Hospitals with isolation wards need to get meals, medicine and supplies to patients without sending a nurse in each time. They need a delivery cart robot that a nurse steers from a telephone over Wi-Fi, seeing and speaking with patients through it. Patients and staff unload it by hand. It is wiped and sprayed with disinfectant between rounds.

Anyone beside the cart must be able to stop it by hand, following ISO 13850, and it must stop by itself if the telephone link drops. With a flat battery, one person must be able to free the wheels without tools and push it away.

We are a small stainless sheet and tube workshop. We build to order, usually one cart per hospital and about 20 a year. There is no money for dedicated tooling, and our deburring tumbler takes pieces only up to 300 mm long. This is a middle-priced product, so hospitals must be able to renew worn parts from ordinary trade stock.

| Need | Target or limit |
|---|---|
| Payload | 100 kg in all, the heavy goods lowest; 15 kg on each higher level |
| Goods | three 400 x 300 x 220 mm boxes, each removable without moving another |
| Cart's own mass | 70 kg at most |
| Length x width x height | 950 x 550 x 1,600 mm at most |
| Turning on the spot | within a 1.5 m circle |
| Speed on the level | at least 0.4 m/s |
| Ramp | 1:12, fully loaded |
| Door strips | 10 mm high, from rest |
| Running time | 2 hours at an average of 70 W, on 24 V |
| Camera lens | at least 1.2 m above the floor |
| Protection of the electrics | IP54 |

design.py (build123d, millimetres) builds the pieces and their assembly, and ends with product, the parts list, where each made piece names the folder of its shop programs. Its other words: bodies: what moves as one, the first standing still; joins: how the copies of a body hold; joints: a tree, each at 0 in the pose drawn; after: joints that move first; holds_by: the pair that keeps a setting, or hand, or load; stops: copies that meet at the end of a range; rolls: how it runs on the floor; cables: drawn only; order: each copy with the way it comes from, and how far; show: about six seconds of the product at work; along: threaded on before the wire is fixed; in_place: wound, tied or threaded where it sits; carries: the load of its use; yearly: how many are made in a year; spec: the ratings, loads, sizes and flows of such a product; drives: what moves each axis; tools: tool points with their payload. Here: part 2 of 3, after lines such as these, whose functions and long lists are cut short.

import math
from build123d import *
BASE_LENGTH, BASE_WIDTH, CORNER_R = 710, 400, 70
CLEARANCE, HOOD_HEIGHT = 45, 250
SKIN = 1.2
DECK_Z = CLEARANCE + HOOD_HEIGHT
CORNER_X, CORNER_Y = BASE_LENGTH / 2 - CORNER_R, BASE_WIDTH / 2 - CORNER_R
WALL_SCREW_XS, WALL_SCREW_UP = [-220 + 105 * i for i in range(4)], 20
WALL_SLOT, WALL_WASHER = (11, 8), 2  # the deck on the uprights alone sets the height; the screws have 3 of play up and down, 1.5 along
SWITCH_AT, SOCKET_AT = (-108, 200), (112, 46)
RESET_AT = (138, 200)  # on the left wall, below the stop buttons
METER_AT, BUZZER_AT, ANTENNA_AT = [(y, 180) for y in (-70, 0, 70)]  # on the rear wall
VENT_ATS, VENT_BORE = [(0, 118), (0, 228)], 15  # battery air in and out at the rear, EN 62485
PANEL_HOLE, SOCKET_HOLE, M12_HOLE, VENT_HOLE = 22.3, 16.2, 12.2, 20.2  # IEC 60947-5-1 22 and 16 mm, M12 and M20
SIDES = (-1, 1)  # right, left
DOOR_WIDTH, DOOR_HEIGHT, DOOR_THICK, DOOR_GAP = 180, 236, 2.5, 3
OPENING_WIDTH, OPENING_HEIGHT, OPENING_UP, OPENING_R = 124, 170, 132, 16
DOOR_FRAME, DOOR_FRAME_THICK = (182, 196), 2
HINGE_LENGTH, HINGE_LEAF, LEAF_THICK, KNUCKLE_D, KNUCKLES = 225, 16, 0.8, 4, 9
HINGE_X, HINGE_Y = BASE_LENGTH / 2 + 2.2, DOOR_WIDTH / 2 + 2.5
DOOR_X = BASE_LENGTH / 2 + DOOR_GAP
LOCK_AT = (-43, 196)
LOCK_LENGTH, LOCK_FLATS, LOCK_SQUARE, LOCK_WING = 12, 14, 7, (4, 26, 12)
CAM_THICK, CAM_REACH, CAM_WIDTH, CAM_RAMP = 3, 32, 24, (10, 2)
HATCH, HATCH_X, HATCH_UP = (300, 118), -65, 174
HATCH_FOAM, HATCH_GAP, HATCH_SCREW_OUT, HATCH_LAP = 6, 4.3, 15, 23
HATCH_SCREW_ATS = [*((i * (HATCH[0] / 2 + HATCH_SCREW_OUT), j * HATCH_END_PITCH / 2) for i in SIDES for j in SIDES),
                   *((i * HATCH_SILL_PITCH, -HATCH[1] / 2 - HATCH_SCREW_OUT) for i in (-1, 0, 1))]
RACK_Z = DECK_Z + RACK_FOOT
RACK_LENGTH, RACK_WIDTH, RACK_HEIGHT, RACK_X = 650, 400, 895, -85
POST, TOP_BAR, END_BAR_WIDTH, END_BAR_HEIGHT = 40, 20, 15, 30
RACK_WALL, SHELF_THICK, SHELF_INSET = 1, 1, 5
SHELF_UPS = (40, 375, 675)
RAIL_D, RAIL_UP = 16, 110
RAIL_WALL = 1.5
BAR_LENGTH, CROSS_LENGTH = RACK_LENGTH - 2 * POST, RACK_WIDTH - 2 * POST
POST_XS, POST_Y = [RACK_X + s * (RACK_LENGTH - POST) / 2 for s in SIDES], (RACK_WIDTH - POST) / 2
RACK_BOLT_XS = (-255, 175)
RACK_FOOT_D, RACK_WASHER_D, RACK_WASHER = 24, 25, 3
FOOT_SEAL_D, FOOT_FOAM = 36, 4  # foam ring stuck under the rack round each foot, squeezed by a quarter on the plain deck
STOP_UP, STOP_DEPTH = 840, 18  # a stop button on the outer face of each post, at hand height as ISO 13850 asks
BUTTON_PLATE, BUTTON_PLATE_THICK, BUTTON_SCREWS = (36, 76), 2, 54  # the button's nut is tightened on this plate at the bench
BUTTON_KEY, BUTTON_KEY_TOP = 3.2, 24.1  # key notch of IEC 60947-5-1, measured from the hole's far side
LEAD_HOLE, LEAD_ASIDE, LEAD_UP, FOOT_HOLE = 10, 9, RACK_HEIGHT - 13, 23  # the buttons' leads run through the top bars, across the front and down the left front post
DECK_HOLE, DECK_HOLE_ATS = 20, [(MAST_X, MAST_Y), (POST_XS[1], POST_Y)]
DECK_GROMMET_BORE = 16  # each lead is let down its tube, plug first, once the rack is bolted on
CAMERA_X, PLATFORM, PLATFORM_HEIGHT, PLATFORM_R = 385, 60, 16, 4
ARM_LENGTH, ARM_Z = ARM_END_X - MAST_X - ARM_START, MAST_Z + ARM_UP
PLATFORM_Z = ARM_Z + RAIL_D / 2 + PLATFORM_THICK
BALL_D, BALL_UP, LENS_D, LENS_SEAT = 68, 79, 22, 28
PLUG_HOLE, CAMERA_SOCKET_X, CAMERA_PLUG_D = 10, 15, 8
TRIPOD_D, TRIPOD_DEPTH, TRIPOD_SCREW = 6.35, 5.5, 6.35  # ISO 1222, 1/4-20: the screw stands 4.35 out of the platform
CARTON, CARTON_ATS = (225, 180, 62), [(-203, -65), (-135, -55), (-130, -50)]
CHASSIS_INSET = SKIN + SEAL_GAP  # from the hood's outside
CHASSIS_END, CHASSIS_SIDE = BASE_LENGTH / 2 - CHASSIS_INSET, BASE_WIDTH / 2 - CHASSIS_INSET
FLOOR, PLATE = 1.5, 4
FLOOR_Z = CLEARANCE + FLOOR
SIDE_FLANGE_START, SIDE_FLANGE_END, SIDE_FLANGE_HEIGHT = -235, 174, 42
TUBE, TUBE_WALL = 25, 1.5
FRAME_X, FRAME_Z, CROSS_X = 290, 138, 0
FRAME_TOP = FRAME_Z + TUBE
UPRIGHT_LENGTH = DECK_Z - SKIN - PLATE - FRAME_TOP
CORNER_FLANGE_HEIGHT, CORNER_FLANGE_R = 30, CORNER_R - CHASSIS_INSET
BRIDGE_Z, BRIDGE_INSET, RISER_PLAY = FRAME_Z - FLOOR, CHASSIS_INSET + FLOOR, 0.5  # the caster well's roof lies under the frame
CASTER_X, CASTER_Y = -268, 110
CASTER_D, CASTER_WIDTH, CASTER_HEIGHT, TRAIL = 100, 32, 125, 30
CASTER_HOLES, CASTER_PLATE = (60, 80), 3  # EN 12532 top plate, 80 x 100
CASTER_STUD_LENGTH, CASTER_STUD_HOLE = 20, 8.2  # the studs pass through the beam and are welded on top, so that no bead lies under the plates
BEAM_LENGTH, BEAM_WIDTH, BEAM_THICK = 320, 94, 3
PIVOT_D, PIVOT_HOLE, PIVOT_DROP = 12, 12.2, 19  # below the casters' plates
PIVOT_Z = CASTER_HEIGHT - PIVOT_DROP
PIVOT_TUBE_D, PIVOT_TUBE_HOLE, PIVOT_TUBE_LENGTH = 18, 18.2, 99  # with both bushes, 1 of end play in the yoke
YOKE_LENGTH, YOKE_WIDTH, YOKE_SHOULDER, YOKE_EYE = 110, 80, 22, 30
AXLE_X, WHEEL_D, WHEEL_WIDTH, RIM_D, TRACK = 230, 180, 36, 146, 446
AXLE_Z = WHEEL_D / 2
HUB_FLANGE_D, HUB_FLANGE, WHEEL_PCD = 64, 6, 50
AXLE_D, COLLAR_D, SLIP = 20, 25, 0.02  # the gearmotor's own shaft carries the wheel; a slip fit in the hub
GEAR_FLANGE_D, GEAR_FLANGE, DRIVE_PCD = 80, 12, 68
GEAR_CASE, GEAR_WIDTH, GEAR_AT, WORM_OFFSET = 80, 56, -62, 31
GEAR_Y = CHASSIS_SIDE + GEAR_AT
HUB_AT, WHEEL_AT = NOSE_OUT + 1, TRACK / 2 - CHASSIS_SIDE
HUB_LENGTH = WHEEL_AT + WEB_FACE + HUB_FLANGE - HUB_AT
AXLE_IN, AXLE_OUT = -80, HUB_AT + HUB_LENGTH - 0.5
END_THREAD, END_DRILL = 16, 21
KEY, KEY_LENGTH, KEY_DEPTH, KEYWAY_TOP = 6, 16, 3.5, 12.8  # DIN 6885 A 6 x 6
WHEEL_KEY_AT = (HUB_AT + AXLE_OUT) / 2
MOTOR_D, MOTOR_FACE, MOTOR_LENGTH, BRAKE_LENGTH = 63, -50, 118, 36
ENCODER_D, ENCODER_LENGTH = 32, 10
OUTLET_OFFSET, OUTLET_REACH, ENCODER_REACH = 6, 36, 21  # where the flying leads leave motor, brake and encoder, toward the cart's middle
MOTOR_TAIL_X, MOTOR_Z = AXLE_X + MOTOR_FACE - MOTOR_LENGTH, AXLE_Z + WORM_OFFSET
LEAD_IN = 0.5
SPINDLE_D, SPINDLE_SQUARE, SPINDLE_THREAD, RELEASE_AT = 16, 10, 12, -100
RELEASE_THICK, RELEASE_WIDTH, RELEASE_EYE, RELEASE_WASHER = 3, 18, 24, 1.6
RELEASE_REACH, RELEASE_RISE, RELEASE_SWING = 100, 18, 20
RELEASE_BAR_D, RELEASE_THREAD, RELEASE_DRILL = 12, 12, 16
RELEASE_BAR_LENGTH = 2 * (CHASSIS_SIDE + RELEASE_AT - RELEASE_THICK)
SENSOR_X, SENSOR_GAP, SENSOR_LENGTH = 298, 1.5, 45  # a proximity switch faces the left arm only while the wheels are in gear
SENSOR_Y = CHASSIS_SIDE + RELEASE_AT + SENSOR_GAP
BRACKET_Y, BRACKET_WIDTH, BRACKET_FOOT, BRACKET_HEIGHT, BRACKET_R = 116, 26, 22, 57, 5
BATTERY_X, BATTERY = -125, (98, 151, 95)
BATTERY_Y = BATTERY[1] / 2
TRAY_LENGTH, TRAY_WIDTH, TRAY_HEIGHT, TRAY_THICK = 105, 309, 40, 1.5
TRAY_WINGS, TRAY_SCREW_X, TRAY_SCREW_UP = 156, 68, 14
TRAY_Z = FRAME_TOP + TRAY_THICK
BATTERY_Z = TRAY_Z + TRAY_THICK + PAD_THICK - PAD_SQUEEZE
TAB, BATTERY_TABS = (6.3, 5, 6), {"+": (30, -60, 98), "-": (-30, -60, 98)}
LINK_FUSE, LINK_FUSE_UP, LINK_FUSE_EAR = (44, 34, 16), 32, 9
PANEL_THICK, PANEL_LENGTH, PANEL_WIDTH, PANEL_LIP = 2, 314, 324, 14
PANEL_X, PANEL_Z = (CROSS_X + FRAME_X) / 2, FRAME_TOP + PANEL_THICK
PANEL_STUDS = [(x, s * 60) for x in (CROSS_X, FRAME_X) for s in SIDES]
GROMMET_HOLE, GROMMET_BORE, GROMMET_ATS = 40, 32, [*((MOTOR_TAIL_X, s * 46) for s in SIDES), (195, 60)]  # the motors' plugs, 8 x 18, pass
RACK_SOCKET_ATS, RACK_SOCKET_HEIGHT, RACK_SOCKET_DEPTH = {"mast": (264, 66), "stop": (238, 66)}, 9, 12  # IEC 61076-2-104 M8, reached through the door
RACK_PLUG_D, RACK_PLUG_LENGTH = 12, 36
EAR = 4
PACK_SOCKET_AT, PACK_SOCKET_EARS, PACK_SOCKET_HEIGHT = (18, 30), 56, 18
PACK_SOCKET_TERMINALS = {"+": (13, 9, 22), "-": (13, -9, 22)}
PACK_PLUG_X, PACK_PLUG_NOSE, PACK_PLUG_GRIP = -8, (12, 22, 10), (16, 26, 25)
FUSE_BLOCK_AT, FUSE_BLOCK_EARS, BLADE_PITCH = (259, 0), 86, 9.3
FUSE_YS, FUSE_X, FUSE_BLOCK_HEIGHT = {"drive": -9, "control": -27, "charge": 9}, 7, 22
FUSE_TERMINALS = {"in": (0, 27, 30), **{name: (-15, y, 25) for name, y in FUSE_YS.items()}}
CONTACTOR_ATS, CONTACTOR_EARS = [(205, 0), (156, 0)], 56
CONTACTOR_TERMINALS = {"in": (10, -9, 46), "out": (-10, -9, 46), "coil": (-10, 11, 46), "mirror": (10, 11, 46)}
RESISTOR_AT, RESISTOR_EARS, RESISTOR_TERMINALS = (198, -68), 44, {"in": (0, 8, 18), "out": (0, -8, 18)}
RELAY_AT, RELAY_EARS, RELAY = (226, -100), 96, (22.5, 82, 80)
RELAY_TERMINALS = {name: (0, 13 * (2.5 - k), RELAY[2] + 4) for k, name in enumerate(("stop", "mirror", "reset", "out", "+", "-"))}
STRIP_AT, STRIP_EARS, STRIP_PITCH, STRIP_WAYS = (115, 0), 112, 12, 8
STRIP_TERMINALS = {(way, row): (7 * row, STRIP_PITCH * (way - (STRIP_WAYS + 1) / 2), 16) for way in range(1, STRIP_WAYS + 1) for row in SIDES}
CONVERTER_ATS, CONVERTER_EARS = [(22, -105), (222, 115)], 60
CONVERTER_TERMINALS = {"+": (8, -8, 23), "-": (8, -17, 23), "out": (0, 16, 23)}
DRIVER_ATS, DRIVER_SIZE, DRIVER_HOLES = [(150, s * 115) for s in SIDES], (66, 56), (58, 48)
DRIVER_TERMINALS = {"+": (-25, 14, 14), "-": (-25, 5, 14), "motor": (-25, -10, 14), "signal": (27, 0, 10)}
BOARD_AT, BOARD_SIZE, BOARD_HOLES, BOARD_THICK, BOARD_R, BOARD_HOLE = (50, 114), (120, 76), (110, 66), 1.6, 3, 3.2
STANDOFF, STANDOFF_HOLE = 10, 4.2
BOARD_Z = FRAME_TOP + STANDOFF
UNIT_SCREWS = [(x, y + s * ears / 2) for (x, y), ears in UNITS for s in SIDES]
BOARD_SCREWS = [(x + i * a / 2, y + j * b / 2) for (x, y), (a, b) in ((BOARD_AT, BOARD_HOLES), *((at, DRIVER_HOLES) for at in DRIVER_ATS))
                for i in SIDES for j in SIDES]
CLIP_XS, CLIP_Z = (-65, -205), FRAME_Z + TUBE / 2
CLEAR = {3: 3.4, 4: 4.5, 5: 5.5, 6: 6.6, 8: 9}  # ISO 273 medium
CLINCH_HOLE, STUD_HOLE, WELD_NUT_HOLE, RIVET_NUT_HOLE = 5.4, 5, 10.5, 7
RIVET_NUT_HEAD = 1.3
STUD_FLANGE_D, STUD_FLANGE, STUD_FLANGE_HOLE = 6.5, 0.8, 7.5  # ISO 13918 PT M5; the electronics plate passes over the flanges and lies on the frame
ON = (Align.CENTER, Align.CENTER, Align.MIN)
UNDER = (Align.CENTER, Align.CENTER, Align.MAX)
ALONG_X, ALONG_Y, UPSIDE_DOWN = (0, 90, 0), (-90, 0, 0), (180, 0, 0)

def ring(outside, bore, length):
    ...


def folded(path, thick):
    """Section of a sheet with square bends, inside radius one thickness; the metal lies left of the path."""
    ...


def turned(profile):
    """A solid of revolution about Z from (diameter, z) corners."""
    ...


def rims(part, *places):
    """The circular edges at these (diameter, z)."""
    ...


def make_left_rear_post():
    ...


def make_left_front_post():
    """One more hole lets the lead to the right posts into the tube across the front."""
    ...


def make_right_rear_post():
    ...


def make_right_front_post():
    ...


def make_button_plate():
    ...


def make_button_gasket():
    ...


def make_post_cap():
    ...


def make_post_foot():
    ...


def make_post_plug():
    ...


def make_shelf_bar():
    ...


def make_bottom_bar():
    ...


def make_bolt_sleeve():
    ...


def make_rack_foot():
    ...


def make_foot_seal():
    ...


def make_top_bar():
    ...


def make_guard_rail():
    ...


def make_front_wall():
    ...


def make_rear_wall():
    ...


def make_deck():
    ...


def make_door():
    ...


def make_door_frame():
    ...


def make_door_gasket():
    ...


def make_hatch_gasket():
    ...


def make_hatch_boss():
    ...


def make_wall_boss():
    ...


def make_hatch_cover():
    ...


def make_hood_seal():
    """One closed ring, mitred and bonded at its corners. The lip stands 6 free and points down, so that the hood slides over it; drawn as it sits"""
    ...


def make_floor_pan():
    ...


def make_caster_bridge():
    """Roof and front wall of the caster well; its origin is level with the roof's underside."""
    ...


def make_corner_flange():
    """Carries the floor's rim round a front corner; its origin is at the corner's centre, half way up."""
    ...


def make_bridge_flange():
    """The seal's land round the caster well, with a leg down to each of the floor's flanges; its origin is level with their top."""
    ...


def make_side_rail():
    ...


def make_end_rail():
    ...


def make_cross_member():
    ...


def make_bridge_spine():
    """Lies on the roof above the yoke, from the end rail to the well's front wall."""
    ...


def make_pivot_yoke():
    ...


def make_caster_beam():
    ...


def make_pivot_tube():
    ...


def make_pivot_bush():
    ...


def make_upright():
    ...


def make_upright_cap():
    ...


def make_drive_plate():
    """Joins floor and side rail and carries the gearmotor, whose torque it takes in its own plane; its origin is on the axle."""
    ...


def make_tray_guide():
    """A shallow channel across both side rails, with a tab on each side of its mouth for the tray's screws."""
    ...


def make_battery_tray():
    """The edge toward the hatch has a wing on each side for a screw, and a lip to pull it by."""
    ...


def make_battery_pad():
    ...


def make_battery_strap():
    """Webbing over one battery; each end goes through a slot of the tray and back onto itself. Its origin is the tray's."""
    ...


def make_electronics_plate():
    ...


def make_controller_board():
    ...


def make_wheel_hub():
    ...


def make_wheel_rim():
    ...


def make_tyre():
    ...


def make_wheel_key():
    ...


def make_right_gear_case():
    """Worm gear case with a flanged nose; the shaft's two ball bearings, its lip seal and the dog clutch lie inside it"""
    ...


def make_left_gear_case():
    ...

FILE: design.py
def make_output_shaft():
    seat = AXLE_D - SLIP
    with BuildPart() as shaft:
        add(turned([(0, AXLE_IN), (COLLAR_D, AXLE_IN), (COLLAR_D, HUB_AT), (seat, HUB_AT), (seat, AXLE_OUT), (0, AXLE_OUT)]))
        chamfer(rims(shaft, (seat, AXLE_OUT)), LEAD_IN)
        with Locations((0, 0, GEAR_AT)):
            Cylinder(26, 16)  # worm wheel, without its teeth
        with Locations((0, 0, AXLE_OUT)):
            CounterBoreHole(6.8 / 2, 8 / 2, END_THREAD, END_DRILL)  # M8
        with Locations((AXLE_D / 2 - KEY_DEPTH, 0, WHEEL_KEY_AT)):
            add(make_wheel_key(), mode=Mode.SUBTRACT)
    return shaft.part


def make_clutch_spindle():
    """Its cam shifts the dog clutch, and has a detent at each end; the origin is on the shoulder behind the square."""
    square = RELEASE_THICK - 0.2
    with BuildPart() as spindle:
        add(turned([(0, 0), (SPINDLE_D, 0), (SPINDLE_D, 10), (24, 10), (24, 14), (0, 14)]))
        Box(SPINDLE_SQUARE - 0.2, SPINDLE_SQUARE - 0.2, square, align=UNDER)
        chamfer(spindle.edges().group_by(Axis.Z)[0], LEAD_IN)
        with Locations((0, 0, -square)):
            Cylinder(6 / 2, SPINDLE_THREAD, align=ON, mode=Mode.SUBTRACT)
    return spindle.part


def make_release_arm():
    """Cranked by 45 degrees, to pass under the end rail."""
    elbow = RELEASE_REACH - RELEASE_RISE
    with BuildPart() as arm:
        with BuildSketch():
            Circle(RELEASE_EYE / 2)
            with Locations((elbow / 2, 0)):
                Rectangle(elbow, RELEASE_WIDTH)
            with Locations((elbow + RELEASE_RISE / 2, RELEASE_RISE / 2)):
                SlotCenterToCenter(RELEASE_RISE * math.sqrt(2), RELEASE_WIDTH, rotation=45)
            Rectangle(SPINDLE_SQUARE, SPINDLE_SQUARE, mode=Mode.SUBTRACT)
        extrude(amount=RELEASE_THICK)
        with Locations((RELEASE_REACH, RELEASE_RISE)):
            Hole(CLEAR[6] / 2)
    return arm.part


def make_release_bar():
    with BuildPart() as bar:
        Cylinder(RELEASE_BAR_D / 2, RELEASE_BAR_LENGTH)
        with Locations((0, 0, RELEASE_BAR_LENGTH / 2), Location((0, 0, -RELEASE_BAR_LENGTH / 2), UPSIDE_DOWN)):
            CounterBoreHole(5 / 2, 6 / 2, RELEASE_THREAD, RELEASE_DRILL)  # M6
    return bar.part


def make_switch_bracket():
    """Its origin is on the floor, under the face that looks at the release arm."""
    with BuildPart() as bracket:
        section = folded([(0, BRACKET_HEIGHT), (0, 0), (BRACKET_FOOT, 0)], FLOOR)
        extrude(Plane.YZ * section, amount=BRACKET_WIDTH / 2, both=True)
        fillet(bracket.edges().filter_by(Axis.Y).group_by(Axis.Z)[-1], BRACKET_R)
        with Locations(Plane.XZ), Locations((0, AXLE_Z - FLOOR_Z)):
            Hole(M12_HOLE / 2)
    return bracket.part


def make_freewheel_switch():
    """Its sensing face is at z = 0."""
    return turned([(0, 0), (11, 0), (12, LEAD_IN), (12, SENSOR_LENGTH - 6), (7, SENSOR_LENGTH - 5), (6, SENSOR_LENGTH), (0, SENSOR_LENGTH)])


def motor_can(d, length, outlet_x, reach=OUTLET_REACH):
    """A can along -X, with the bush of its flying lead along Z."""
    with BuildPart() as can:
        Cylinder(d / 2, length, rotation=ALONG_X, align=UNDER)
        chamfer(can.edges().filter_by(GeomType.CIRCLE), 0.8)
        with Locations((outlet_x, 0, 0)):
            Cylinder(8 / 2, reach, align=ON)
    return can.part


def make_motor():
    return motor_can(MOTOR_D, MOTOR_LENGTH, OUTLET_OFFSET - MOTOR_LENGTH)


def make_motor_brake():
    return motor_can(MOTOR_D - 5, BRAKE_LENGTH, -OUTLET_OFFSET)


def make_motor_encoder():
    return motor_can(ENCODER_D, ENCODER_LENGTH, -ENCODER_LENGTH / 2, ENCODER_REACH)


# ---------------------------------------------------------------- casters; the origin is on the swivel axis, on top of the plate

def make_caster_plate():
    with BuildPart() as plate:
        with BuildSketch():
            RectangleRounded(80, 100, 9)
            with GridLocations(*CASTER_HOLES, 2, 2):
                Circle(CLEAR[8] / 2, mode=Mode.SUBTRACT)
        extrude(amount=-CASTER_PLATE)
        add(turned([(0, -1), (58, -1), (52, -10), (14, -10), (14, -17.2), (22, -17.2), (22, -20), (0, -20)]))  # race and king pin
    return plate.part


def make_caster_fork():
    axle = (-TRAIL, CASTER_D / 2 - CASTER_HEIGHT)
    with BuildPart() as fork:
        add(turned([(14.2, -10.1), (56, -10.1), (58, -13), (58, -17.1), (14.2, -17.1)]))
        for s in SIDES:
            with BuildSketch(Plane.XZ.offset(s * (CASTER_WIDTH / 2 + 2.5))):
                Polygon((-22, -16), (axle[0] - 10, axle[1] + 3), (axle[0] + 8, axle[1] - 7), (22, -28), (22, -16), align=None)
                with Locations(axle):
                    Circle(11)
            extrude(amount=s * 2.5)
        with Locations((axle[0], 0, axle[1])):
            Cylinder(10 / 2, CASTER_WIDTH + 14, rotation=ALONG_Y)
    return fork.part


def make_caster_wheel():
    with BuildPart() as wheel:
        Cylinder(CASTER_D / 2, CASTER_WIDTH)
        fillet(wheel.edges().filter_by(GeomType.CIRCLE), 5)
        Cylinder(10, CASTER_WIDTH + 4.6)
        Hole(10.1 / 2)
    return wheel.part


# ---------------------------------------------------------------- door fittings

def hinge_leaf(face_x, first):
    """A leaf of the continuous hinge about its pin, Z, with every second knuckle."""
    pitch = HINGE_LENGTH / KNUCKLES
    middles = [(0, 0, (k + 0.5) * pitch - HINGE_LENGTH / 2) for k in range(KNUCKLES)]
    with BuildPart() as leaf:
        with Locations((face_x, 0, 0)):
            Box(LEAF_THICK, HINGE_LEAF, HINGE_LENGTH, align=(Align.MIN, Align.MAX, Align.CENTER))
        Cylinder(KNUCKLE_D / 2, HINGE_LENGTH)
        with Locations(*middles[1 - first::2]):
            Box(KNUCKLE_D + 1, KNUCKLE_D + 1, pitch + 0.2, mode=Mode.SUBTRACT)
    return leaf.part


def make_hinge_fixed_leaf():
    with BuildPart() as leaf:
        add(hinge_leaf(BASE_LENGTH / 2 - HINGE_X, 0))
        Cylinder(2 / 2, HINGE_LENGTH)
    return leaf.part


def make_hinge_door_leaf():
    with BuildPart() as leaf:
        add(hinge_leaf(DOOR_X - LEAF_THICK - HINGE_X, 1))
        Hole(2.1 / 2)
    return leaf.part


def make_lock_body():
    with BuildPart() as body:
        Cylinder(16 / 2, LOCK_LENGTH - 0.2, align=UNDER)
        Box(LOCK_FLATS, 20, 2 * LOCK_LENGTH, mode=Mode.INTERSECT)
        add(turned([(0, 0), (20, 0), (20, 1.5), (16, 3.5), (0, 3.5)]))
        with Locations((0, 0, 3.5)):
            CounterBoreHole(11.1 / 2, 13.2 / 2, 2.1)
    return body.part


def make_lock_plug():
    with BuildPart() as plug:
        add(turned([(0, -LOCK_LENGTH), (11, -LOCK_LENGTH), (11, 1.5), (13, 1.5), (13, 6), (0, 6)]))
        with Locations((0, 0, -LOCK_LENGTH - CAM_THICK + 0.2)):
            Box(LOCK_SQUARE, LOCK_SQUARE, CAM_THICK, align=ON)
            Cylinder(4 / 2, 9, align=ON, mode=Mode.SUBTRACT)
        with Locations((0, 0, 4)):
            Box(*LOCK_WING, align=ON)
        fillet(plug.edges().filter_by(Axis.X).group_by(Axis.Z)[-1], 6)
    return plug.part


def make_lock_cam():
    """Cranked tongue; locked, it points along -X and bears on the door frame. Its ramps draw the door onto the gasket."""
    grip, half = -(DOOR_THICK + DOOR_GAP + SKIN + DOOR_FRAME_THICK), CAM_WIDTH / 2
    face = [(8, -LOCK_LENGTH), (-12, -LOCK_LENGTH), (-16, grip), (-CAM_REACH, grip)]
    with BuildPart() as cam:
        with BuildSketch(Plane.XZ):
            Polygon(*face, *[(x, z - CAM_THICK) for x, z in reversed(face)], align=None)
        extrude(amount=half, both=True)
        with BuildSketch(Plane.YZ):
            Polygon((half - CAM_RAMP[0], grip), (half, grip - CAM_RAMP[1]), (half, grip), align=None)
            mirror(about=Plane.YZ)
        extrude(amount=-CAM_REACH, mode=Mode.SUBTRACT)
        Box(LOCK_SQUARE, LOCK_SQUARE, 4 * LOCK_LENGTH, mode=Mode.SUBTRACT)
    return cam.part


# ---------------------------------------------------------------- panel parts; z = 0 is the panel's outer face

def make_main_switch():
    return turned([(0, -34), (18, -34), (18, -18), (22, -18), (22, 0), (25, 0), (25, 2), (21, 5), (17, 5), (17, 4), (16, 4), (16, 9), (14, 10), (0, 10)])


def make_reset_button():
    return turned([(0, -34), (18, -34), (18, -18), (22, -18), (22, 0), (25, 0), (25, 2), (21, 3), (17, 3), (17, 2), (0, 2)])


def make_stop_button():
    with BuildPart() as button:
        add(turned([(0, -STOP_DEPTH), (20, -STOP_DEPTH), (20, -10), (22, -10), (22, 0), (30, 0), (30, 6), (20, 6), (20, 13), (32, 13), (32, 24), (0, 24)]))
        fillet(rims(button, (32, 24)), 6)
        Box(BUTTON_KEY - 0.2, BUTTON_KEY_TOP - PANEL_HOLE / 2 - 0.2, BUTTON_PLATE_THICK - 0.5, align=(Align.CENTER, Align.MIN, Align.MAX))
    return button.part


def make_voltmeter():
    return turned([(0, -36), (20, -36), (20, -16), (22, -16), (22, 0), (29, 0), (29, 8), (26, 10), (0, 10)])


def make_buzzer():
    return turned([(0, -36), (20, -36), (20, -16), (22, -16), (22, 0), (29, 0), (29, 9), (25, 12), (6, 12), (6, 8), (0, 8)])


def make_charge_socket():
    return turned([(0, -14), (13, -14), (13, -9), (16, -9), (16, 0), (19, 0), (19, 1.5), (17, 1.5), (17, 3), (15, 4), (0, 4)])


def make_antenna():
    with BuildPart() as antenna:
        add(turned([(0, -14), (12, -14), (12, 0), (46, 0), (46, 15), (0, 15)]))
        fillet(rims(antenna, (46, 15)), 8)
    return antenna.part


def make_vent_plug():
    with BuildPart() as vent:
        add(turned([(VENT_BORE, -8), (20, -8), (20, 0), (26, 0), (26, 10), (23, 12), (0, 12), (0, 9), (VENT_BORE, 9)]))
        with Locations((0, 0, 5)), PolarLocations(0, 2, 0, 180):
            Box(30, 8, 6, mode=Mode.SUBTRACT)
    return vent.part


# ---------------------------------------------------------------- electrical units

def terminal_posts(terminals, d):
    with BuildPart() as posts:
        with Locations(*terminals.values()):
            Cylinder(d / 2, 8, align=UNDER)
    return posts.part


def eared_unit(width, length, height, ears, terminals):
    """A case with a screw ear at each end and its terminals on top."""
    with BuildPart() as unit:
        with BuildSketch():
            RectangleRounded(width, length, 3)
        extrude(amount=height)
        with BuildSketch():
            SlotCenterToCenter(ears, 14, rotation=90)
            with GridLocations(0, ears, 1, 2):
                Circle(CLEAR[4] / 2, mode=Mode.SUBTRACT)
        extrude(amount=EAR)
        add(terminal_posts(terminals, 7))
    return unit.part


def make_battery_fuse():
    """In the link between the batteries; the origin is in its ear's hole, and both leads enter at the top, +Y."""
    with BuildPart() as holder:
        with BuildSketch():
            with Locations((0, LINK_FUSE_EAR)):
                RectangleRounded(*LINK_FUSE[:2], 3, align=(Align.CENTER, Align.MIN))
        extrude(amount=LINK_FUSE[2])
        with BuildSketch():
            with Locations((0, LINK_FUSE_EAR)):
                SlotCenterToCenter(2 * LINK_FUSE_EAR, 13, rotation=90)
            Circle(CLEAR[5] / 2, mode=Mode.SUBTRACT)
        extrude(amount=EAR / 2)
    return holder.part


def plug_nose(play):
    """Two bevelled corners key it."""
    with BuildPart() as nose:
        Box(PACK_PLUG_NOSE[0] + play, PACK_PLUG_NOSE[1] + play, PACK_PLUG_NOSE[2], align=UNDER)
        chamfer(nose.edges().filter_by(Axis.Z).group_by(Axis.Y)[0], 3)
    return nose.part


def make_battery_socket():
    with BuildPart() as socket:
        add(eared_unit(38, 40, PACK_SOCKET_HEIGHT, PACK_SOCKET_EARS, PACK_SOCKET_TERMINALS))
        with Locations((PACK_PLUG_X, 0, PACK_SOCKET_HEIGHT)):
            add(plug_nose(0), mode=Mode.SUBTRACT)
    return socket.part


def make_battery_plug():
    with BuildPart() as plug:
        add(plug_nose(0.04))
        chamfer(plug.edges().group_by(Axis.Z)[0], LEAD_IN)
        with BuildSketch():
            RectangleRounded(*PACK_PLUG_GRIP[:2], 3)
        extrude(amount=PACK_PLUG_GRIP[2])
    return plug.part


def make_terminal_boot():
    """An insulated receptacle about its battery tab; the lead leaves along +X."""
    with BuildPart() as boot:
        with Locations((3, 0, -TAB[2] / 2)):
            Box(18, 10, TAB[2] + 2, align=ON)
        Box(TAB[0] - 0.2, TAB[1] - 0.2, TAB[2], mode=Mode.SUBTRACT)
        Cylinder(4.2 / 2, 20, rotation=ALONG_X, align=ON, mode=Mode.SUBTRACT)
    return boot.part


def make_fuse_block():
    with BuildPart() as block:
        add(eared_unit(44, 72, FUSE_BLOCK_HEIGHT, FUSE_BLOCK_EARS, FUSE_TERMINALS))
        with Locations(*[(FUSE_X, y, FUSE_BLOCK_HEIGHT) for y in FUSE_YS.values()]), GridLocations(BLADE_PITCH, 0, 2, 1):
            Box(5.6, 0.6, 7, align=UNDER, mode=Mode.SUBTRACT)
    return block.part


def make_drive_fuse():
    with BuildPart() as fuse:  # ISO 8820-3 blade fuse
        Box(19, 5, 12, align=ON)
        with GridLocations(BLADE_PITCH, 0, 2, 1):
            Box(5.2, 0.65, 6.5, align=UNDER)
    return fuse.part


def make_branch_fuse():
    return make_drive_fuse()


def make_contactor():
    return eared_unit(36, 42, 40, CONTACTOR_EARS, CONTACTOR_TERMINALS)


def make_precharge_resistor():
    return eared_unit(16, 30, 14, RESISTOR_EARS, RESISTOR_TERMINALS)


def make_safety_relay():
    return eared_unit(*RELAY, RELAY_EARS, RELAY_TERMINALS)


def make_stop_socket():
    top = RACK_SOCKET_HEIGHT
    return turned([(0, -RACK_SOCKET_DEPTH), (12, -RACK_SOCKET_DEPTH), (12, 0), (16, 0), (16, 3), (11, 3), (11, top), (8, top), (8, top - 7), (0, top - 7)])


def make_mast_socket():
    return make_stop_socket()


def make_stop_plug():
    """Tapered at both ends, so that it finds its way through foot and grommet; the origin is on the socket's mouth."""
    return turned([(0, -6), (7, -6), (8, LEAD_IN - 6), (8, 0), (10, 0), (RACK_PLUG_D, 2), (RACK_PLUG_D, RACK_PLUG_LENGTH - 6), (6, RACK_PLUG_LENGTH),
                   (0, RACK_PLUG_LENGTH)])


def make_mast_plug():
    return make_stop_plug()


def make_terminal_strip():
    with BuildPart() as strip:
        add(eared_unit(28, STRIP_WAYS * STRIP_PITCH + 4, 12, STRIP_EARS, STRIP_TERMINALS))
        with GridLocations(0, STRIP_PITCH, 1, STRIP_WAYS - 1):
            Box(28, 1.5, 20, align=ON)
    return strip.part


def make_logic_converter():
    return eared_unit(32, 46, 19, CONVERTER_EARS, CONVERTER_TERMINALS)


def make_camera_converter():
    return make_logic_converter()


def make_motor_driver():
    with BuildPart() as driver:
        Box(*DRIVER_SIZE, BOARD_THICK, align=ON)
        with GridLocations(*DRIVER_HOLES, 2, 2):
            Hole(BOARD_HOLE / 2)
        Box(34, 40, 6, align=ON)  # heat sink
        with GridLocations(6.4, 0, 6, 1):
            Box(2, 40, 18, align=ON)
        for name, length in (("-", 38), ("signal", 10)):
            x, _, top = DRIVER_TERMINALS[name]
            with Locations((x, 0)):
                Box(9, length, top, align=ON)
    return driver.part


def make_battery():
    with BuildPart() as battery:
        with BuildSketch():
            RectangleRounded(*BATTERY[:2], 4)
        extrude(amount=BATTERY[2])
        with Locations(*BATTERY_TABS.values()):
            Box(*TAB)
    return battery.part


def grommet(bore, hole, sheet, flange=4):
    return turned([(bore, -2), (hole - 1, -2), (hole + 1.5, -0.5), (hole + 1.5, 0), (hole, 0), (hole, sheet), (hole + flange, sheet),
                   (hole + flange, sheet + 1.5), (bore, sheet + 1.5)])


def make_grommet():
    return grommet(GROMMET_BORE, GROMMET_HOLE, PANEL_THICK)


def make_deck_grommet():
    return grommet(DECK_GROMMET_BORE, DECK_HOLE, SKIN, flange=3)


def make_post_grommet():
    return grommet(7, LEAD_HOLE, RACK_WALL, flange=1.5)


def make_arm_grommet():
    bore = RAIL_D - 2 * RAIL_WALL
    return turned([(3.6, -8), (bore - 1, -8), (bore + 0.6, -6), (bore + 0.6, 0), (RAIL_D - 1, 0), (RAIL_D - 1, 2), (3.6, 2)])


def make_cable_clip():
    with BuildPart() as clip:
        with BuildSketch(Plane.YZ):
            with Locations((-7, 0)):
                Rectangle(14, 24)
                RectangleRounded(10, 20, 2, mode=Mode.SUBTRACT)
        extrude(amount=8, both=True)
    return clip.part


def make_camera():
    with BuildPart() as camera:
        add(turned([(0, 0), (PLATFORM - 2, 0), (PLATFORM, 10), (50, 44), (36, 54), (0, 54)]))
        fillet(rims(camera, (PLATFORM, 10), (50, 44)), 12)
        with Locations((0, 0, BALL_UP)):
            Sphere(BALL_D / 2, rotation=(0, 0, 180))
        with Locations((LENS_SEAT, 0, BALL_UP)):
            Cylinder(LENS_D / 2, BALL_D, rotation=ALONG_X, align=ON, mode=Mode.SUBTRACT)
        with Locations(Plane.YZ.offset(PLATFORM / 2)), Locations((0, 22)), GridLocations(4, 4, 4, 3):  # speaker and microphone
            Cylinder(0.8, 10, mode=Mode.SUBTRACT)
        Cylinder(TRIPOD_D / 2, TRIPOD_DEPTH, align=ON, mode=Mode.SUBTRACT)
        with Locations((CAMERA_SOCKET_X, 0)):
            Cylinder(CAMERA_PLUG_D / 2, 6, align=ON, mode=Mode.SUBTRACT)
    return camera.part


def make_camera_plug():
    """Angled, so that its lead runs straight into the arm; the origin is on the camera's underside."""
    with BuildPart() as plug:
        add(turned([(0, -14), (CAMERA_PLUG_D + 0.2, -14), (CAMERA_PLUG_D + 0.2, 5), (CAMERA_PLUG_D - 1, 6), (0, 6)]))
        with Locations((0, 0, ARM_Z - PLATFORM_Z)):
            Cylinder(3, CAMERA_PLUG_D, rotation=ALONG_X, align=UNDER)
    return plug.part


def make_camera_lens():
    return turned([(0, 0), (LENS_D, 0), (LENS_D, 4.5), (12, 5.5), (10, 4), (0, 4.5)])


def make_carton():
    with BuildPart() as carton:
        Box(*CARTON, align=ON)
        fillet(carton.edges(), 2)
    return carton.part


# ---------------------------------------------------------------- fasteners

def hexagon(across_flats):
    with BuildSketch() as section:
        RegularPolygon(across_flats / 2, 6, major_radius=False)
    return section.sketch


def nut(d, across_flats, height):
    with BuildPart() as part:
        extrude(hexagon(across_flats), amount=height)
        Hole(d / 2)
    return part.part


def shank(d, length):
    return turned([(0, -length), (0.78 * d, -length), (d, 0.11 * d - length), (d, 0), (0, 0)])


def domed_screw(d, length, head_d, head, edge):
    with BuildPart() as screw:
        with BuildSketch(Plane.XZ):
            with BuildLine():
                Polyline((0.29 * head_d, head), (0, head), (0, 0), (head_d / 2, 0), (head_d / 2, edge))
                RadiusArc((head_d / 2, edge), (0.29 * head_d, head), -head_d / 2)
            make_face()
        revolve(axis=Axis.Z)
        add(shank(d, length))
    return screw.part


def button_screw(d, length):
    head_d, head, key = {5: (9.5, 2.75, 3), 6: (10.5, 3.3, 4), 6.35: (11.1, 3.4, 4), 8: (14, 4.4, 5)}[d]
    with BuildPart() as screw:
        add(domed_screw(d, length, head_d, head, 0.15 * head))
        extrude(Plane.XY.offset(head) * hexagon(key), amount=-0.6 * head, mode=Mode.SUBTRACT)
    return screw.part


def pan_screw(d, length):
    head_d, head = {3: (5.6, 2.4), 4: (8, 3.1)}[d]
    with BuildPart() as screw:
        add(domed_screw(d, length, head_d, head, 0.45 * head))
        with Locations((0, 0, head)), PolarLocations(0, 2, 0, 180):
            Box(d, d / 5, head, mode=Mode.SUBTRACT)
    return screw.part


def hex_bolt(d, length, across_flats, head):
    with BuildPart() as bolt:
        extrude(hexagon(across_flats), amount=head)
        add(shank(d, length))
    return bolt.part


def make_wall_screw():
    return button_screw(5, 10)


def make_plate_screw():
    return button_screw(5, 16)


def make_hatch_screw():
    return button_screw(5, 6)


def make_motor_screw():
    return button_screw(6, 16)


def make_release_screw():
    return button_screw(6, 12)


def make_wheel_screw():
    return button_screw(6, 16)


def make_rack_bolt():
    return button_screw(8, 60)


def make_camera_screw():
    return button_screw(TRIPOD_D, TRIPOD_SCREW)


def make_unit_screw():
    return pan_screw(4, 10)


def make_cam_screw():
    return pan_screw(4, 8)


def make_board_screw():
    return pan_screw(3, 6)


def make_axle_screw():
    return hex_bolt(8, 16, 13, 5.3)


def make_pivot_screw():
    with BuildPart() as screw:  # ISO 7379
        add(turned([(0, -YOKE_LENGTH), (PIVOT_D, -YOKE_LENGTH), (PIVOT_D, 0), (18, 0), (18, 8), (16, 9), (0, 9)]))
        add(shank(10, YOKE_LENGTH + 16))
        extrude(Plane.XY.offset(9) * hexagon(6), amount=-5, mode=Mode.SUBTRACT)
    return screw.part


def make_pivot_washer():
    return ring(20, 10.5, 2)


def make_axle_washer():
    return ring(24, 8.4, 2)


def make_rack_washer():
    return ring(RACK_WASHER_D, 8.4, RACK_WASHER)

def make_wall_washer():
    return ring(15, 5.3, WALL_WASHER)


def make_release_washer():
    return ring(18, 6.4, RELEASE_WASHER)


def make_clinch_stud():
    return turned([(0, 0), (5, 0), (5, 11.4), (3.8, 12), (0, 12)])


def make_weld_stud():
    with BuildPart() as stud:
        add(make_clinch_stud())
        Cylinder(STUD_FLANGE_D / 2, STUD_FLANGE, align=ON)
    return stud.part


def make_caster_stud():
    return shank(8, CASTER_STUD_LENGTH)


def lock_nut(d, across_flats, height, collar):
    with BuildPart() as part:
        add(nut(d, across_flats, height))
        add(turned([(d, height), (0.94 * across_flats, height), (0.8 * across_flats, height + collar), (d, height + collar)]))
    return part.part


def make_stud_nut():
    with BuildPart() as part:  # DIN 6926
        add(lock_nut(5, 8, 4.7, 2.4))
        add(ring(11.8, 5, 1))
    return part.part


def make_caster_nut():
    return lock_nut(8, 13, 6.8, 2.4)


def make_pivot_nut():
    return lock_nut(10, 16, 8.4, 3)


def make_clinch_nut_m4():
    return turned([(4, -0.9), (CLINCH_HOLE, -0.9), (CLINCH_HOLE, 0), (7.9, 0), (7.9, 2), (4, 2)])


def make_rivet_nut():
    # Without the bulge that setting raises
    head = RIVET_NUT_HEAD
    return turned([(0, -15), (RIVET_NUT_HOLE, -15), (RIVET_NUT_HOLE, 0), (10, 0), (10, head), (5.6, head), (5.6, -5), (5, -5), (5, -14), (0, -14)])


def make_weld_nut():
    with BuildPart() as part:
        add(nut(8, 14, 6.5))
        with Locations((0, 0, -0.9)):
            add(ring(WELD_NUT_HOLE - 0.1, 8, 0.9))
    return part.part


def make_standoff():
    return ring(STANDOFF_HOLE, 3, STANDOFF)


def make_panel_nut_m22():
    return nut(22, 25, 3)


def make_panel_nut_m20():
    return nut(20, 24, 4)


def make_panel_nut_m16():
    return nut(16, 19, 3)


def make_panel_nut_m12():
    return nut(12, 15, 4)


def make_switch_nut():
    return nut(12, 17, 4)


# ---------------------------------------------------------------- places

def on_side(side, x, out, z):
    """Z outward from the right (-1) or left (1) side, so far from the cart's middle; Y up."""
    return Location((x, side * out, z), (0, 0, 90 + 90 * side)) * Location((0, 0, 0), (90, 0, 0))


def on_axle(side, along):
    return on_side(side, AXLE_X, CHASSIS_SIDE + along, AXLE_Z)


def on_end(way, at, out=0):
    """Z outward from the front (1) or rear (-1) wall, so far outside its face; Y up."""
    return Location(Plane((way * (BASE_LENGTH / 2 + out), at[0], CLEARANCE + at[1]), x_dir=(0, way, 0), z_dir=(way, 0, 0)))


def at_corner(side):
    return Location((CORNER_X, side * CORNER_Y, FLOOR_Z + CORNER_FLANGE_HEIGHT / 2), (90 - 90 * side, 0, 0))


def on_pivot(way, out):
    """Z forward (1) or back (-1) along the beam's pivot, so far from its middle."""
    return Location((CASTER_X + way * out, 0, PIVOT_Z), (0, 90 * way, 0))


def across_rack(x, up):
    return Location((x, -CROSS_LENGTH / 2, RACK_Z + up), ALONG_Y)


def circle_of_four(pcd, start):
    return [(pcd / 2 * math.cos(math.radians(start + 90 * k)), pcd / 2 * math.sin(math.radians(start + 90 * k))) for k in range(4)]


FLIP = Location((0, 0, 0), UPSIDE_DOWN)
RACK_BOLTS = [(x, s * POST_Y) for s in SIDES for x in RACK_BOLT_XS]
POSTS = [(x, s * POST_Y) for s in SIDES for x in POST_XS]
CASTER_STUDS = [(CASTER_X + i * CASTER_HOLES[0] / 2, s * CASTER_Y + j * CASTER_HOLES[1] / 2) for s in SIDES for i in SIDES for j in SIDES]
TRAY_SCREWS = [on_side(1, BATTERY_X + s * TRAY_SCREW_X, TRAY_WIDTH / 2, TRAY_Z + TRAY_SCREW_UP) for s in SIDES]
BATTERIES = [Location((BATTERY_X, s * BATTERY_Y, BATTERY_Z), (0, 0, 90 - 90 * s)) for s in SIDES]
ON_TRAY_BACK = Location(Plane((BATTERY_X - TRAY_LENGTH / 2, 0, TRAY_Z + LINK_FUSE_UP), x_dir=(0, -1, 0), z_dir=(-1, 0, 0)))
BUTTON_SEATS = [on_side(s, x, RACK_WIDTH / 2, RACK_Z + STOP_UP) for s in SIDES for x in POST_XS]
BUTTON_NUTS = [seat * Pos(0, s * BUTTON_SCREWS / 2) for seat in BUTTON_SEATS for s in SIDES]
BUTTON_OUT = RIVET_NUT_HEAD + BUTTON_PLATE_THICK
RESET = on_side(1, RESET_AT[0], BASE_WIDTH / 2, CLEARANCE + RESET_AT[1])
ON_HATCH = on_side(1, HATCH_X, BASE_WIDTH / 2, CLEARANCE + HATCH_UP)
WALL_SCREWS = [on_side(s, x, BASE_WIDTH / 2, CLEARANCE + WALL_SCREW_UP) for s in SIDES for x in WALL_SCREW_XS]
STOP_LEAD_Y, STOP_LEAD_Z = POST_Y - LEAD_ASIDE, RACK_Z + LEAD_UP
CROSS_LEAD_X = POST_XS[1] + LEAD_ASIDE
POST_GROMMETS = [*[Location((x - e * POST / 2, s * STOP_LEAD_Y, STOP_LEAD_Z), (0, 90 * e, 0)) for s in SIDES for e, x in zip(SIDES, POST_XS)],
                 *[Location((CROSS_LEAD_X, s * CROSS_LENGTH / 2, STOP_LEAD_Z), (-90 * s, 0, 0)) for s in SIDES]]
BAR_X = RACK_X - BAR_LENGTH / 2
LOCK = on_end(1, LOCK_AT, DOOR_GAP + DOOR_THICK)
RELEASE_BAR_X, RELEASE_BAR_Z = AXLE_X + RELEASE_REACH, AXLE_Z + RELEASE_RISE


def copies(piece, places):
    return [(place if isinstance(place, Location) else Location(place)) * piece for place in places]


if __name__ == "__main__":
    assembly = Compound(children=[
        Location((0, 0, CLEARANCE)) * make_floor_pan(),  # Floor pan-1
        Location((0, 0, BRIDGE_Z)) * make_caster_bridge(),  # Caster bridge-1
        *copies(make_drive_plate(), [on_axle(s, -PLATE) for s in SIDES]),  # Drive plate
        *copies(make_corner_flange(), [at_corner(s) for s in SIDES]),  # Corner flange
        Location((0, 0, CLEARANCE + SIDE_FLANGE_HEIGHT)) * make_bridge_flange(),  # Bridge flange-1
        Location((TUBE / 2 - FRAME_X, 0, FRAME_Z + TUBE / 2), ALONG_X) * make_bridge_spine(),  # Bridge spine-1
        Location((CASTER_X, 0, PIVOT_Z)) * make_pivot_yoke(),  # Pivot yoke-1
        *copies(make_side_rail(), [Rot(0, 0, a) * Location((0, POST_Y, FRAME_Z + TUBE / 2), ALONG_X) for a in (180, 0)]),  # Side rail
        *copies(make_end_rail(), [Rot(0, 0, a) * Location((0, FRAME_X, FRAME_Z + TUBE / 2), ALONG_X) for a in (90, 270)]),  # End rail
        Location((CROSS_X, TUBE / 2 - POST_Y, FRAME_Z + TUBE / 2), ALONG_Y) * make_cross_member(),  # Cross member-1
        *copies(make_upright(), [(x, y, FRAME_TOP) for x, y in RACK_BOLTS]),  # Upright
        *copies(make_upright_cap(), [(x, y, FRAME_TOP + UPRIGHT_LENGTH) for x, y in RACK_BOLTS]),  # Upright cap
        *copies(make_weld_nut(), [Pos(x, y, FRAME_TOP + UPRIGHT_LENGTH) * FLIP for x, y in RACK_BOLTS]),  # Weld nut
        *copies(make_wall_boss(), [place * Pos(0, 0, -CHASSIS_INSET) for place in WALL_SCREWS]),  # Wall boss
        *copies(make_weld_stud(), [(x, y, FRAME_TOP) for x, y in PANEL_STUDS]),  # Weld stud
        *copies(make_stud_nut(), [(x, y, PANEL_Z) for x, y in PANEL_STUDS]),  # Stud nut

        Location((CASTER_X, 0, PIVOT_Z)) * make_caster_beam(),  # Caster beam-1
        on_pivot(1, -PIVOT_TUBE_LENGTH / 2) * make_pivot_tube(),  # Pivot tube-1
        *copies(make_pivot_bush(), [on_pivot(way, PIVOT_TUBE_LENGTH / 2) for way in SIDES]),  # Pivot bush
        on_pivot(-1, YOKE_LENGTH / 2) * make_pivot_screw(),  # Pivot screw-1
        on_pivot(1, YOKE_LENGTH / 2) * make_pivot_washer(),  # Pivot washer-1
        on_pivot(1, YOKE_LENGTH / 2 + 2) * make_pivot_nut(),  # Pivot nut-1
        *copies(make_caster_stud(), [(x, y, CASTER_HEIGHT + BEAM_THICK) for x, y in CASTER_STUDS]),  # Caster stud
        *copies(make_caster_plate(), [(CASTER_X, s * CASTER_Y, CASTER_HEIGHT) for s in SIDES]),  # Caster plate
        *copies(make_caster_fork(), [(CASTER_X, s * CASTER_Y, CASTER_HEIGHT) for s in SIDES]),  # Caster fork
        *copies(make_caster_wheel(), [Location((CASTER_X - TRAIL, s * CASTER_Y, CASTER_D / 2), ALONG_Y) for s in SIDES]),  # Caster wheel
        *copies(make_caster_nut(), [Pos(x, y, CASTER_HEIGHT - CASTER_PLATE) * FLIP for x, y in CASTER_STUDS]),  # Caster nut

        on_axle(-1, 0) * make_right_gear_case(),  # Right gear case-1
        on_axle(1, 0) * make_left_gear_case(),  # Left gear case-1
        *copies(make_motor(), [Location((AXLE_X + MOTOR_FACE, s * GEAR_Y, MOTOR_Z), (90 * s, 0, 0)) for s in SIDES]),  # Motor
        *copies(make_motor_brake(), [Location((MOTOR_TAIL_X, s * GEAR_Y, MOTOR_Z), (90 * s, 0, 0)) for s in SIDES]),  # Motor brake
        *copies(make_motor_encoder(), [Location((MOTOR_TAIL_X - BRAKE_LENGTH, s * GEAR_Y, MOTOR_Z), (90 * s, 0, 0)) for s in SIDES]),  # Motor encoder
        *copies(make_output_shaft(), [on_axle(s, 0) for s in SIDES]),  # Output shaft
        *copies(make_motor_screw(), [on_axle(s, 0) * Pos(*p) for s in SIDES for p in circle_of_four(DRIVE_PCD, 45)]),  # Motor screw
        *copies(make_clutch_spindle(), [on_axle(s, RELEASE_AT) for s in SIDES]),  # Clutch spindle
        *copies(make_release_arm(), [on_side(-1, AXLE_X, out, AXLE_Z) for out in (RELEASE_BAR_LENGTH / 2, -RELEASE_BAR_LENGTH / 2 - RELEASE_THICK)]),  # Release arm
        Location((RELEASE_BAR_X, 0, RELEASE_BAR_Z), ALONG_Y) * make_release_bar(),  # Release bar-1
        *copies(make_release_washer(), [on_axle(s, RELEASE_AT - RELEASE_THICK) * FLIP for s in SIDES]),  # Release washer
        *copies(make_release_screw(), [on_axle(s, RELEASE_AT - RELEASE_THICK - RELEASE_WASHER) * FLIP for s in SIDES]),  # Release screw
        *copies(make_release_screw(), [on_side(s, RELEASE_BAR_X, RELEASE_BAR_LENGTH / 2 + RELEASE_THICK, RELEASE_BAR_Z) for s in SIDES]),  # Release screw
        Location((SENSOR_X, BRACKET_Y, FLOOR_Z)) * make_switch_bracket(),  # Switch bracket-1
        on_side(1, SENSOR_X, SENSOR_Y, AXLE_Z) * make_freewheel_switch(),  # Freewheel switch-1
        *copies(make_switch_nut(), [on_side(1, SENSOR_X, BRACKET_Y, AXLE_Z) * face for face in (FLIP, Pos(0, 0, FLOOR))]),  # Switch nut
        *copies(make_wheel_key(), [on_axle(s, WHEEL_KEY_AT) * Pos(AXLE_D / 2 - KEY_DEPTH, 0) for s in SIDES]),  # Wheel key
        *copies(make_wheel_hub(), [on_axle(s, HUB_AT) for s in SIDES]),  # Wheel hub
        *copies(make_wheel_rim(), [on_axle(s, WHEEL_AT) for s in SIDES]),  # Wheel rim
        *copies(make_tyre(), [on_axle(s, WHEEL_AT) for s in SIDES]),  # Tyre
        *copies(make_wheel_screw(), [on_axle(s, HUB_AT + HUB_LENGTH) * Pos(*p) for s in SIDES for p in circle_of_four(WHEEL_PCD, 45)]),  # Wheel screw
        *copies(make_axle_washer(), [on_axle(s, HUB_AT + HUB_LENGTH) for s in SIDES]),  # Axle washer
        *copies(make_axle_screw(), [on_axle(s, HUB_AT + HUB_LENGTH + 2) for s in SIDES]),  # Axle screw

        Location((PANEL_X, 0, FRAME_TOP)) * make_electronics_plate(),  # Electronics plate-1
        *copies(make_clinch_nut_m4(), [Pos(x, y, FRAME_TOP) * FLIP for x, y in UNIT_SCREWS]),  # Clinch nut M4
        *copies(make_standoff(), [(x, y, FRAME_TOP) for x, y in BOARD_SCREWS]),  # Standoff
        *copies(make_grommet(), [(x, y, FRAME_TOP) for x, y in GROMMET_ATS]),  # Grommet
        Location((*PACK_SOCKET_AT, PANEL_Z)) * make_battery_socket(),  # Battery socket-1
        Location((*FUSE_BLOCK_AT, PANEL_Z)) * make_fuse_block(),  # Fuse block-1
        Location((*FUSE_BLOCK_AT, PANEL_Z)) * Pos(FUSE_X, FUSE_YS["drive"], FUSE_BLOCK_HEIGHT) * make_drive_fuse(),  # Drive fuse-1
        *copies(make_branch_fuse(), [Pos(*FUSE_BLOCK_AT, PANEL_Z) * Pos(FUSE_X, FUSE_YS[n], FUSE_BLOCK_HEIGHT) for n in ("control", "charge")]),  # Branch fuse
        *copies(make_contactor(), [(x, y, PANEL_Z) for x, y in CONTACTOR_ATS]),  # Contactor
        Location((*RESISTOR_AT, PANEL_Z)) * make_precharge_resistor(),  # Precharge resistor-1
        Location((*RELAY_AT, PANEL_Z)) * make_safety_relay(),  # Safety relay-1
        Location((*RACK_SOCKET_ATS["stop"], PANEL_Z)) * make_stop_socket(),  # Stop socket-1
        Location((*RACK_SOCKET_ATS["mast"], PANEL_Z)) * make_mast_socket(),  # Mast socket-1
        Location((*RACK_SOCKET_ATS["stop"], PANEL_Z + RACK_SOCKET_HEIGHT)) * make_stop_plug(),  # Stop plug-1
        Location((*RACK_SOCKET_ATS["mast"], PANEL_Z + RACK_SOCKET_HEIGHT)) * make_mast_plug(),  # Mast plug-1
        Location((*STRIP_AT, PANEL_Z)) * make_terminal_strip(),  # Terminal strip-1
        Location((*CONVERTER_ATS[0], PANEL_Z)) * make_logic_converter(),  # Logic converter-1
        Location((*CONVERTER_ATS[1], PANEL_Z)) * make_camera_converter(),  # Camera converter-1
        *copies(make_unit_screw(), [(x, y, PANEL_Z + EAR) for x, y in UNIT_SCREWS]),  # Unit screw
        Location((*BOARD_AT, BOARD_Z)) * make_controller_board(),  # Controller board-1
        *copies(make_motor_driver(), [(x, y, BOARD_Z) for x, y in DRIVER_ATS]),  # Motor driver
        *copies(make_board_screw(), [(x, y, BOARD_Z + BOARD_THICK) for x, y in BOARD_SCREWS]),  # Board screw
        *copies(make_cable_clip(), [(x, POST_Y - TUBE / 2, CLIP_Z) for x in CLIP_XS]),  # Cable clip

        Location((BATTERY_X, 0, FRAME_TOP)) * make_tray_guide(),  # Tray guide-1
        *copies(make_clinch_nut_m4(), [place * Pos(0, 0, -2 * TRAY_THICK) * FLIP for place in TRAY_SCREWS]),  # Clinch nut M4
        *copies(make_unit_screw(), TRAY_SCREWS),  # Unit screw
        Location((BATTERY_X, 0, TRAY_Z)) * make_battery_tray(),  # Battery tray-1
        Location((BATTERY_X, 0, TRAY_Z + TRAY_THICK)) * make_battery_pad(),  # Battery pad-1
        *copies(make_battery(), BATTERIES),  # Battery
        *copies(make_battery_strap(), [(BATTERY_X, s * BATTERY_Y, TRAY_Z) for s in SIDES]),  # Battery strap
        *copies(make_terminal_boot(), [place * Location(BATTERY_TABS[pole], (0, 0, a)) for place in BATTERIES for pole, a in (("+", 0), ("-", 180))]),  # Terminal boot
        ON_TRAY_BACK * Pos(0, 0, -TRAY_THICK) * make_clinch_stud(),  # Clinch stud-1
        ON_TRAY_BACK * make_battery_fuse(),  # Battery fuse-1
        ON_TRAY_BACK * Pos(0, 0, EAR / 2) * make_stud_nut(),  # Stud nut-5
        Location((*PACK_SOCKET_AT, PANEL_Z)) * Pos(PACK_PLUG_X, 0, PACK_SOCKET_HEIGHT) * make_battery_plug(),  # Battery plug-1

        Location((0, 0, CLEARANCE)) * make_front_wall(),  # Front wall-1
        Location((0, 0, CLEARANCE)) * make_rear_wall(),  # Rear wall-1
        Location((0, 0, DECK_Z - SKIN)) * make_deck(),  # Deck-1
        *copies(make_deck_grommet(), [(x, y, DECK_Z - SKIN) for x, y in DECK_HOLE_ATS]),  # Deck grommet
        *copies(make_wall_washer(), WALL_SCREWS),  # Wall washer
        *copies(make_wall_screw(), [place * Pos(0, 0, WALL_WASHER) for place in WALL_SCREWS]),  # Wall screw
        ON_HATCH * make_hatch_gasket(),  # Hatch gasket-1
        ON_HATCH * Pos(0, 0, HATCH_GAP) * make_hatch_cover(),  # Hatch cover-1
        *copies(make_hatch_boss(), [ON_HATCH * Pos(*at) for at in HATCH_SCREW_ATS]),  # Hatch boss
        *copies(make_hatch_screw(), [ON_HATCH * Pos(*at, HATCH_GAP + SKIN) for at in HATCH_SCREW_ATS]),  # Hatch screw
        Location((0, 0, CLEARANCE)) * make_hood_seal(),  # Hood seal-1
        on_end(1, (0, HOOD_HEIGHT / 2), DOOR_GAP) * make_door(),  # Door-1
        on_end(1, (0, OPENING_UP), -SKIN - DOOR_FRAME_THICK) * make_door_frame(),  # Door frame-1
        on_end(1, (0, OPENING_UP)) * make_door_gasket(),  # Door gasket-1
        Location((HINGE_X, HINGE_Y, CLEARANCE + HOOD_HEIGHT / 2)) * make_hinge_fixed_leaf(),  # Hinge fixed leaf-1
        Location((HINGE_X, HINGE_Y, CLEARANCE + HOOD_HEIGHT / 2)) * make_hinge_door_leaf(),  # Hinge door leaf-1
        LOCK * make_lock_body(),  # Lock body-1
        LOCK * make_lock_plug(),  # Lock plug-1
        LOCK * make_lock_cam(),  # Lock cam-1
        LOCK * Pos(0, 0, -LOCK_LENGTH - CAM_THICK) * FLIP * make_cam_screw(),  # Cam screw-1
        on_end(1, SWITCH_AT) * make_main_switch(),  # Main switch-1
        on_end(1, SOCKET_AT) * make_charge_socket(),  # Charge socket-1
        on_end(-1, METER_AT) * make_voltmeter(),  # Voltmeter-1
        on_end(-1, BUZZER_AT) * make_buzzer(),  # Buzzer-1
        on_end(-1, ANTENNA_AT) * make_antenna(),  # Antenna-1
        *copies(make_vent_plug(), [on_end(-1, at) for at in VENT_ATS]),  # Vent plug
        *copies(make_panel_nut_m20(), [on_end(-1, at, -SKIN) * FLIP for at in VENT_ATS]),  # Panel nut M20
        *copies(make_panel_nut_m22(), [on_end(way, at, -SKIN) * FLIP for way, at in ((1, SWITCH_AT), (-1, METER_AT), (-1, BUZZER_AT))]),  # Panel nut M22
        *copies(make_panel_nut_m16(), [on_end(1, SOCKET_AT, -SKIN) * FLIP, on_end(1, LOCK_AT, DOOR_GAP) * FLIP]),  # Panel nut M16
        on_end(-1, ANTENNA_AT, -SKIN) * FLIP * make_panel_nut_m12(),  # Panel nut M12-1
        *copies(make_panel_nut_m12(), [Pos(x, y, FRAME_TOP) * FLIP for x, y in RACK_SOCKET_ATS.values()]),  # Panel nut M12
        RESET * make_reset_button(),  # Reset button-1
        RESET * Pos(0, 0, -SKIN) * FLIP * make_panel_nut_m22(),  # Panel nut M22-4

        *copies(make_rack_foot(), [(x, y, DECK_Z) for x, y in RACK_BOLTS]),  # Rack foot
        *copies(make_foot_seal(), [(x, y, RACK_Z - FOOT_FOAM) for x, y in (*RACK_BOLTS, POSTS[3])]),  # Foot seal
        Location((*POSTS[0], RACK_Z + RACK_WALL)) * make_right_rear_post(),  # Right rear post-1
        Location((*POSTS[1], RACK_Z + RACK_WALL)) * make_right_front_post(),  # Right front post-1
        Location((*POSTS[2], RACK_Z + RACK_WALL)) * make_left_rear_post(),  # Left rear post-1
        Location((*POSTS[3], RACK_Z + RACK_WALL)) * make_left_front_post(),  # Left front post-1
        *copies(make_post_cap(), [(x, y, RACK_Z) for x, y in POSTS[:3]]),  # Post cap
        Location((*POSTS[3], RACK_Z)) * make_post_foot(),  # Post foot-1
        *copies(make_post_plug(), [(x, y, RACK_Z + RACK_HEIGHT - RACK_WALL) for x, y in POSTS]),  # Post plug
        *copies(make_post_grommet(), POST_GROMMETS),  # Post grommet
        *copies(make_rivet_nut(), BUTTON_NUTS),  # Rivet nut
        *copies(make_button_gasket(), BUTTON_SEATS),  # Button gasket
        *copies(make_button_plate(), [seat * Pos(0, 0, RIVET_NUT_HEAD) for seat in BUTTON_SEATS]),  # Button plate
        *copies(make_plate_screw(), [place * Pos(0, 0, BUTTON_OUT) for place in BUTTON_NUTS]),  # Plate screw
        *copies(make_stop_button(), [seat * Pos(0, 0, BUTTON_OUT) for seat in BUTTON_SEATS]),  # Stop button
        *copies(make_panel_nut_m22(), [seat * Pos(0, 0, RIVET_NUT_HEAD) * FLIP for seat in BUTTON_SEATS]),  # Panel nut M22
        *copies(make_bottom_bar(), [Location((BAR_X, s * POST_Y, RACK_Z + POST / 2), ALONG_X) for s in SIDES]),  # Bottom bar
        *copies(make_shelf_bar(), [Location((BAR_X, s * POST_Y, RACK_Z + up - POST / 2), ALONG_X) for s in SIDES for up in SHELF_UPS[1:]]),  # Shelf bar
        *copies(make_top_bar(), [Location((BAR_X, s * POST_Y, RACK_Z + RACK_HEIGHT - TOP_BAR / 2), ALONG_X) for s in SIDES]),  # Top bar
        *copies(make_guard_rail(), [Location((BAR_X, s * POST_Y, RACK_Z + up + RAIL_UP), ALONG_X) for s in SIDES for up in SHELF_UPS]),  # Guard rail
        *copies(make_bolt_sleeve(), [(x, y, RACK_Z) for x, y in RACK_BOLTS]),  # Bolt sleeve
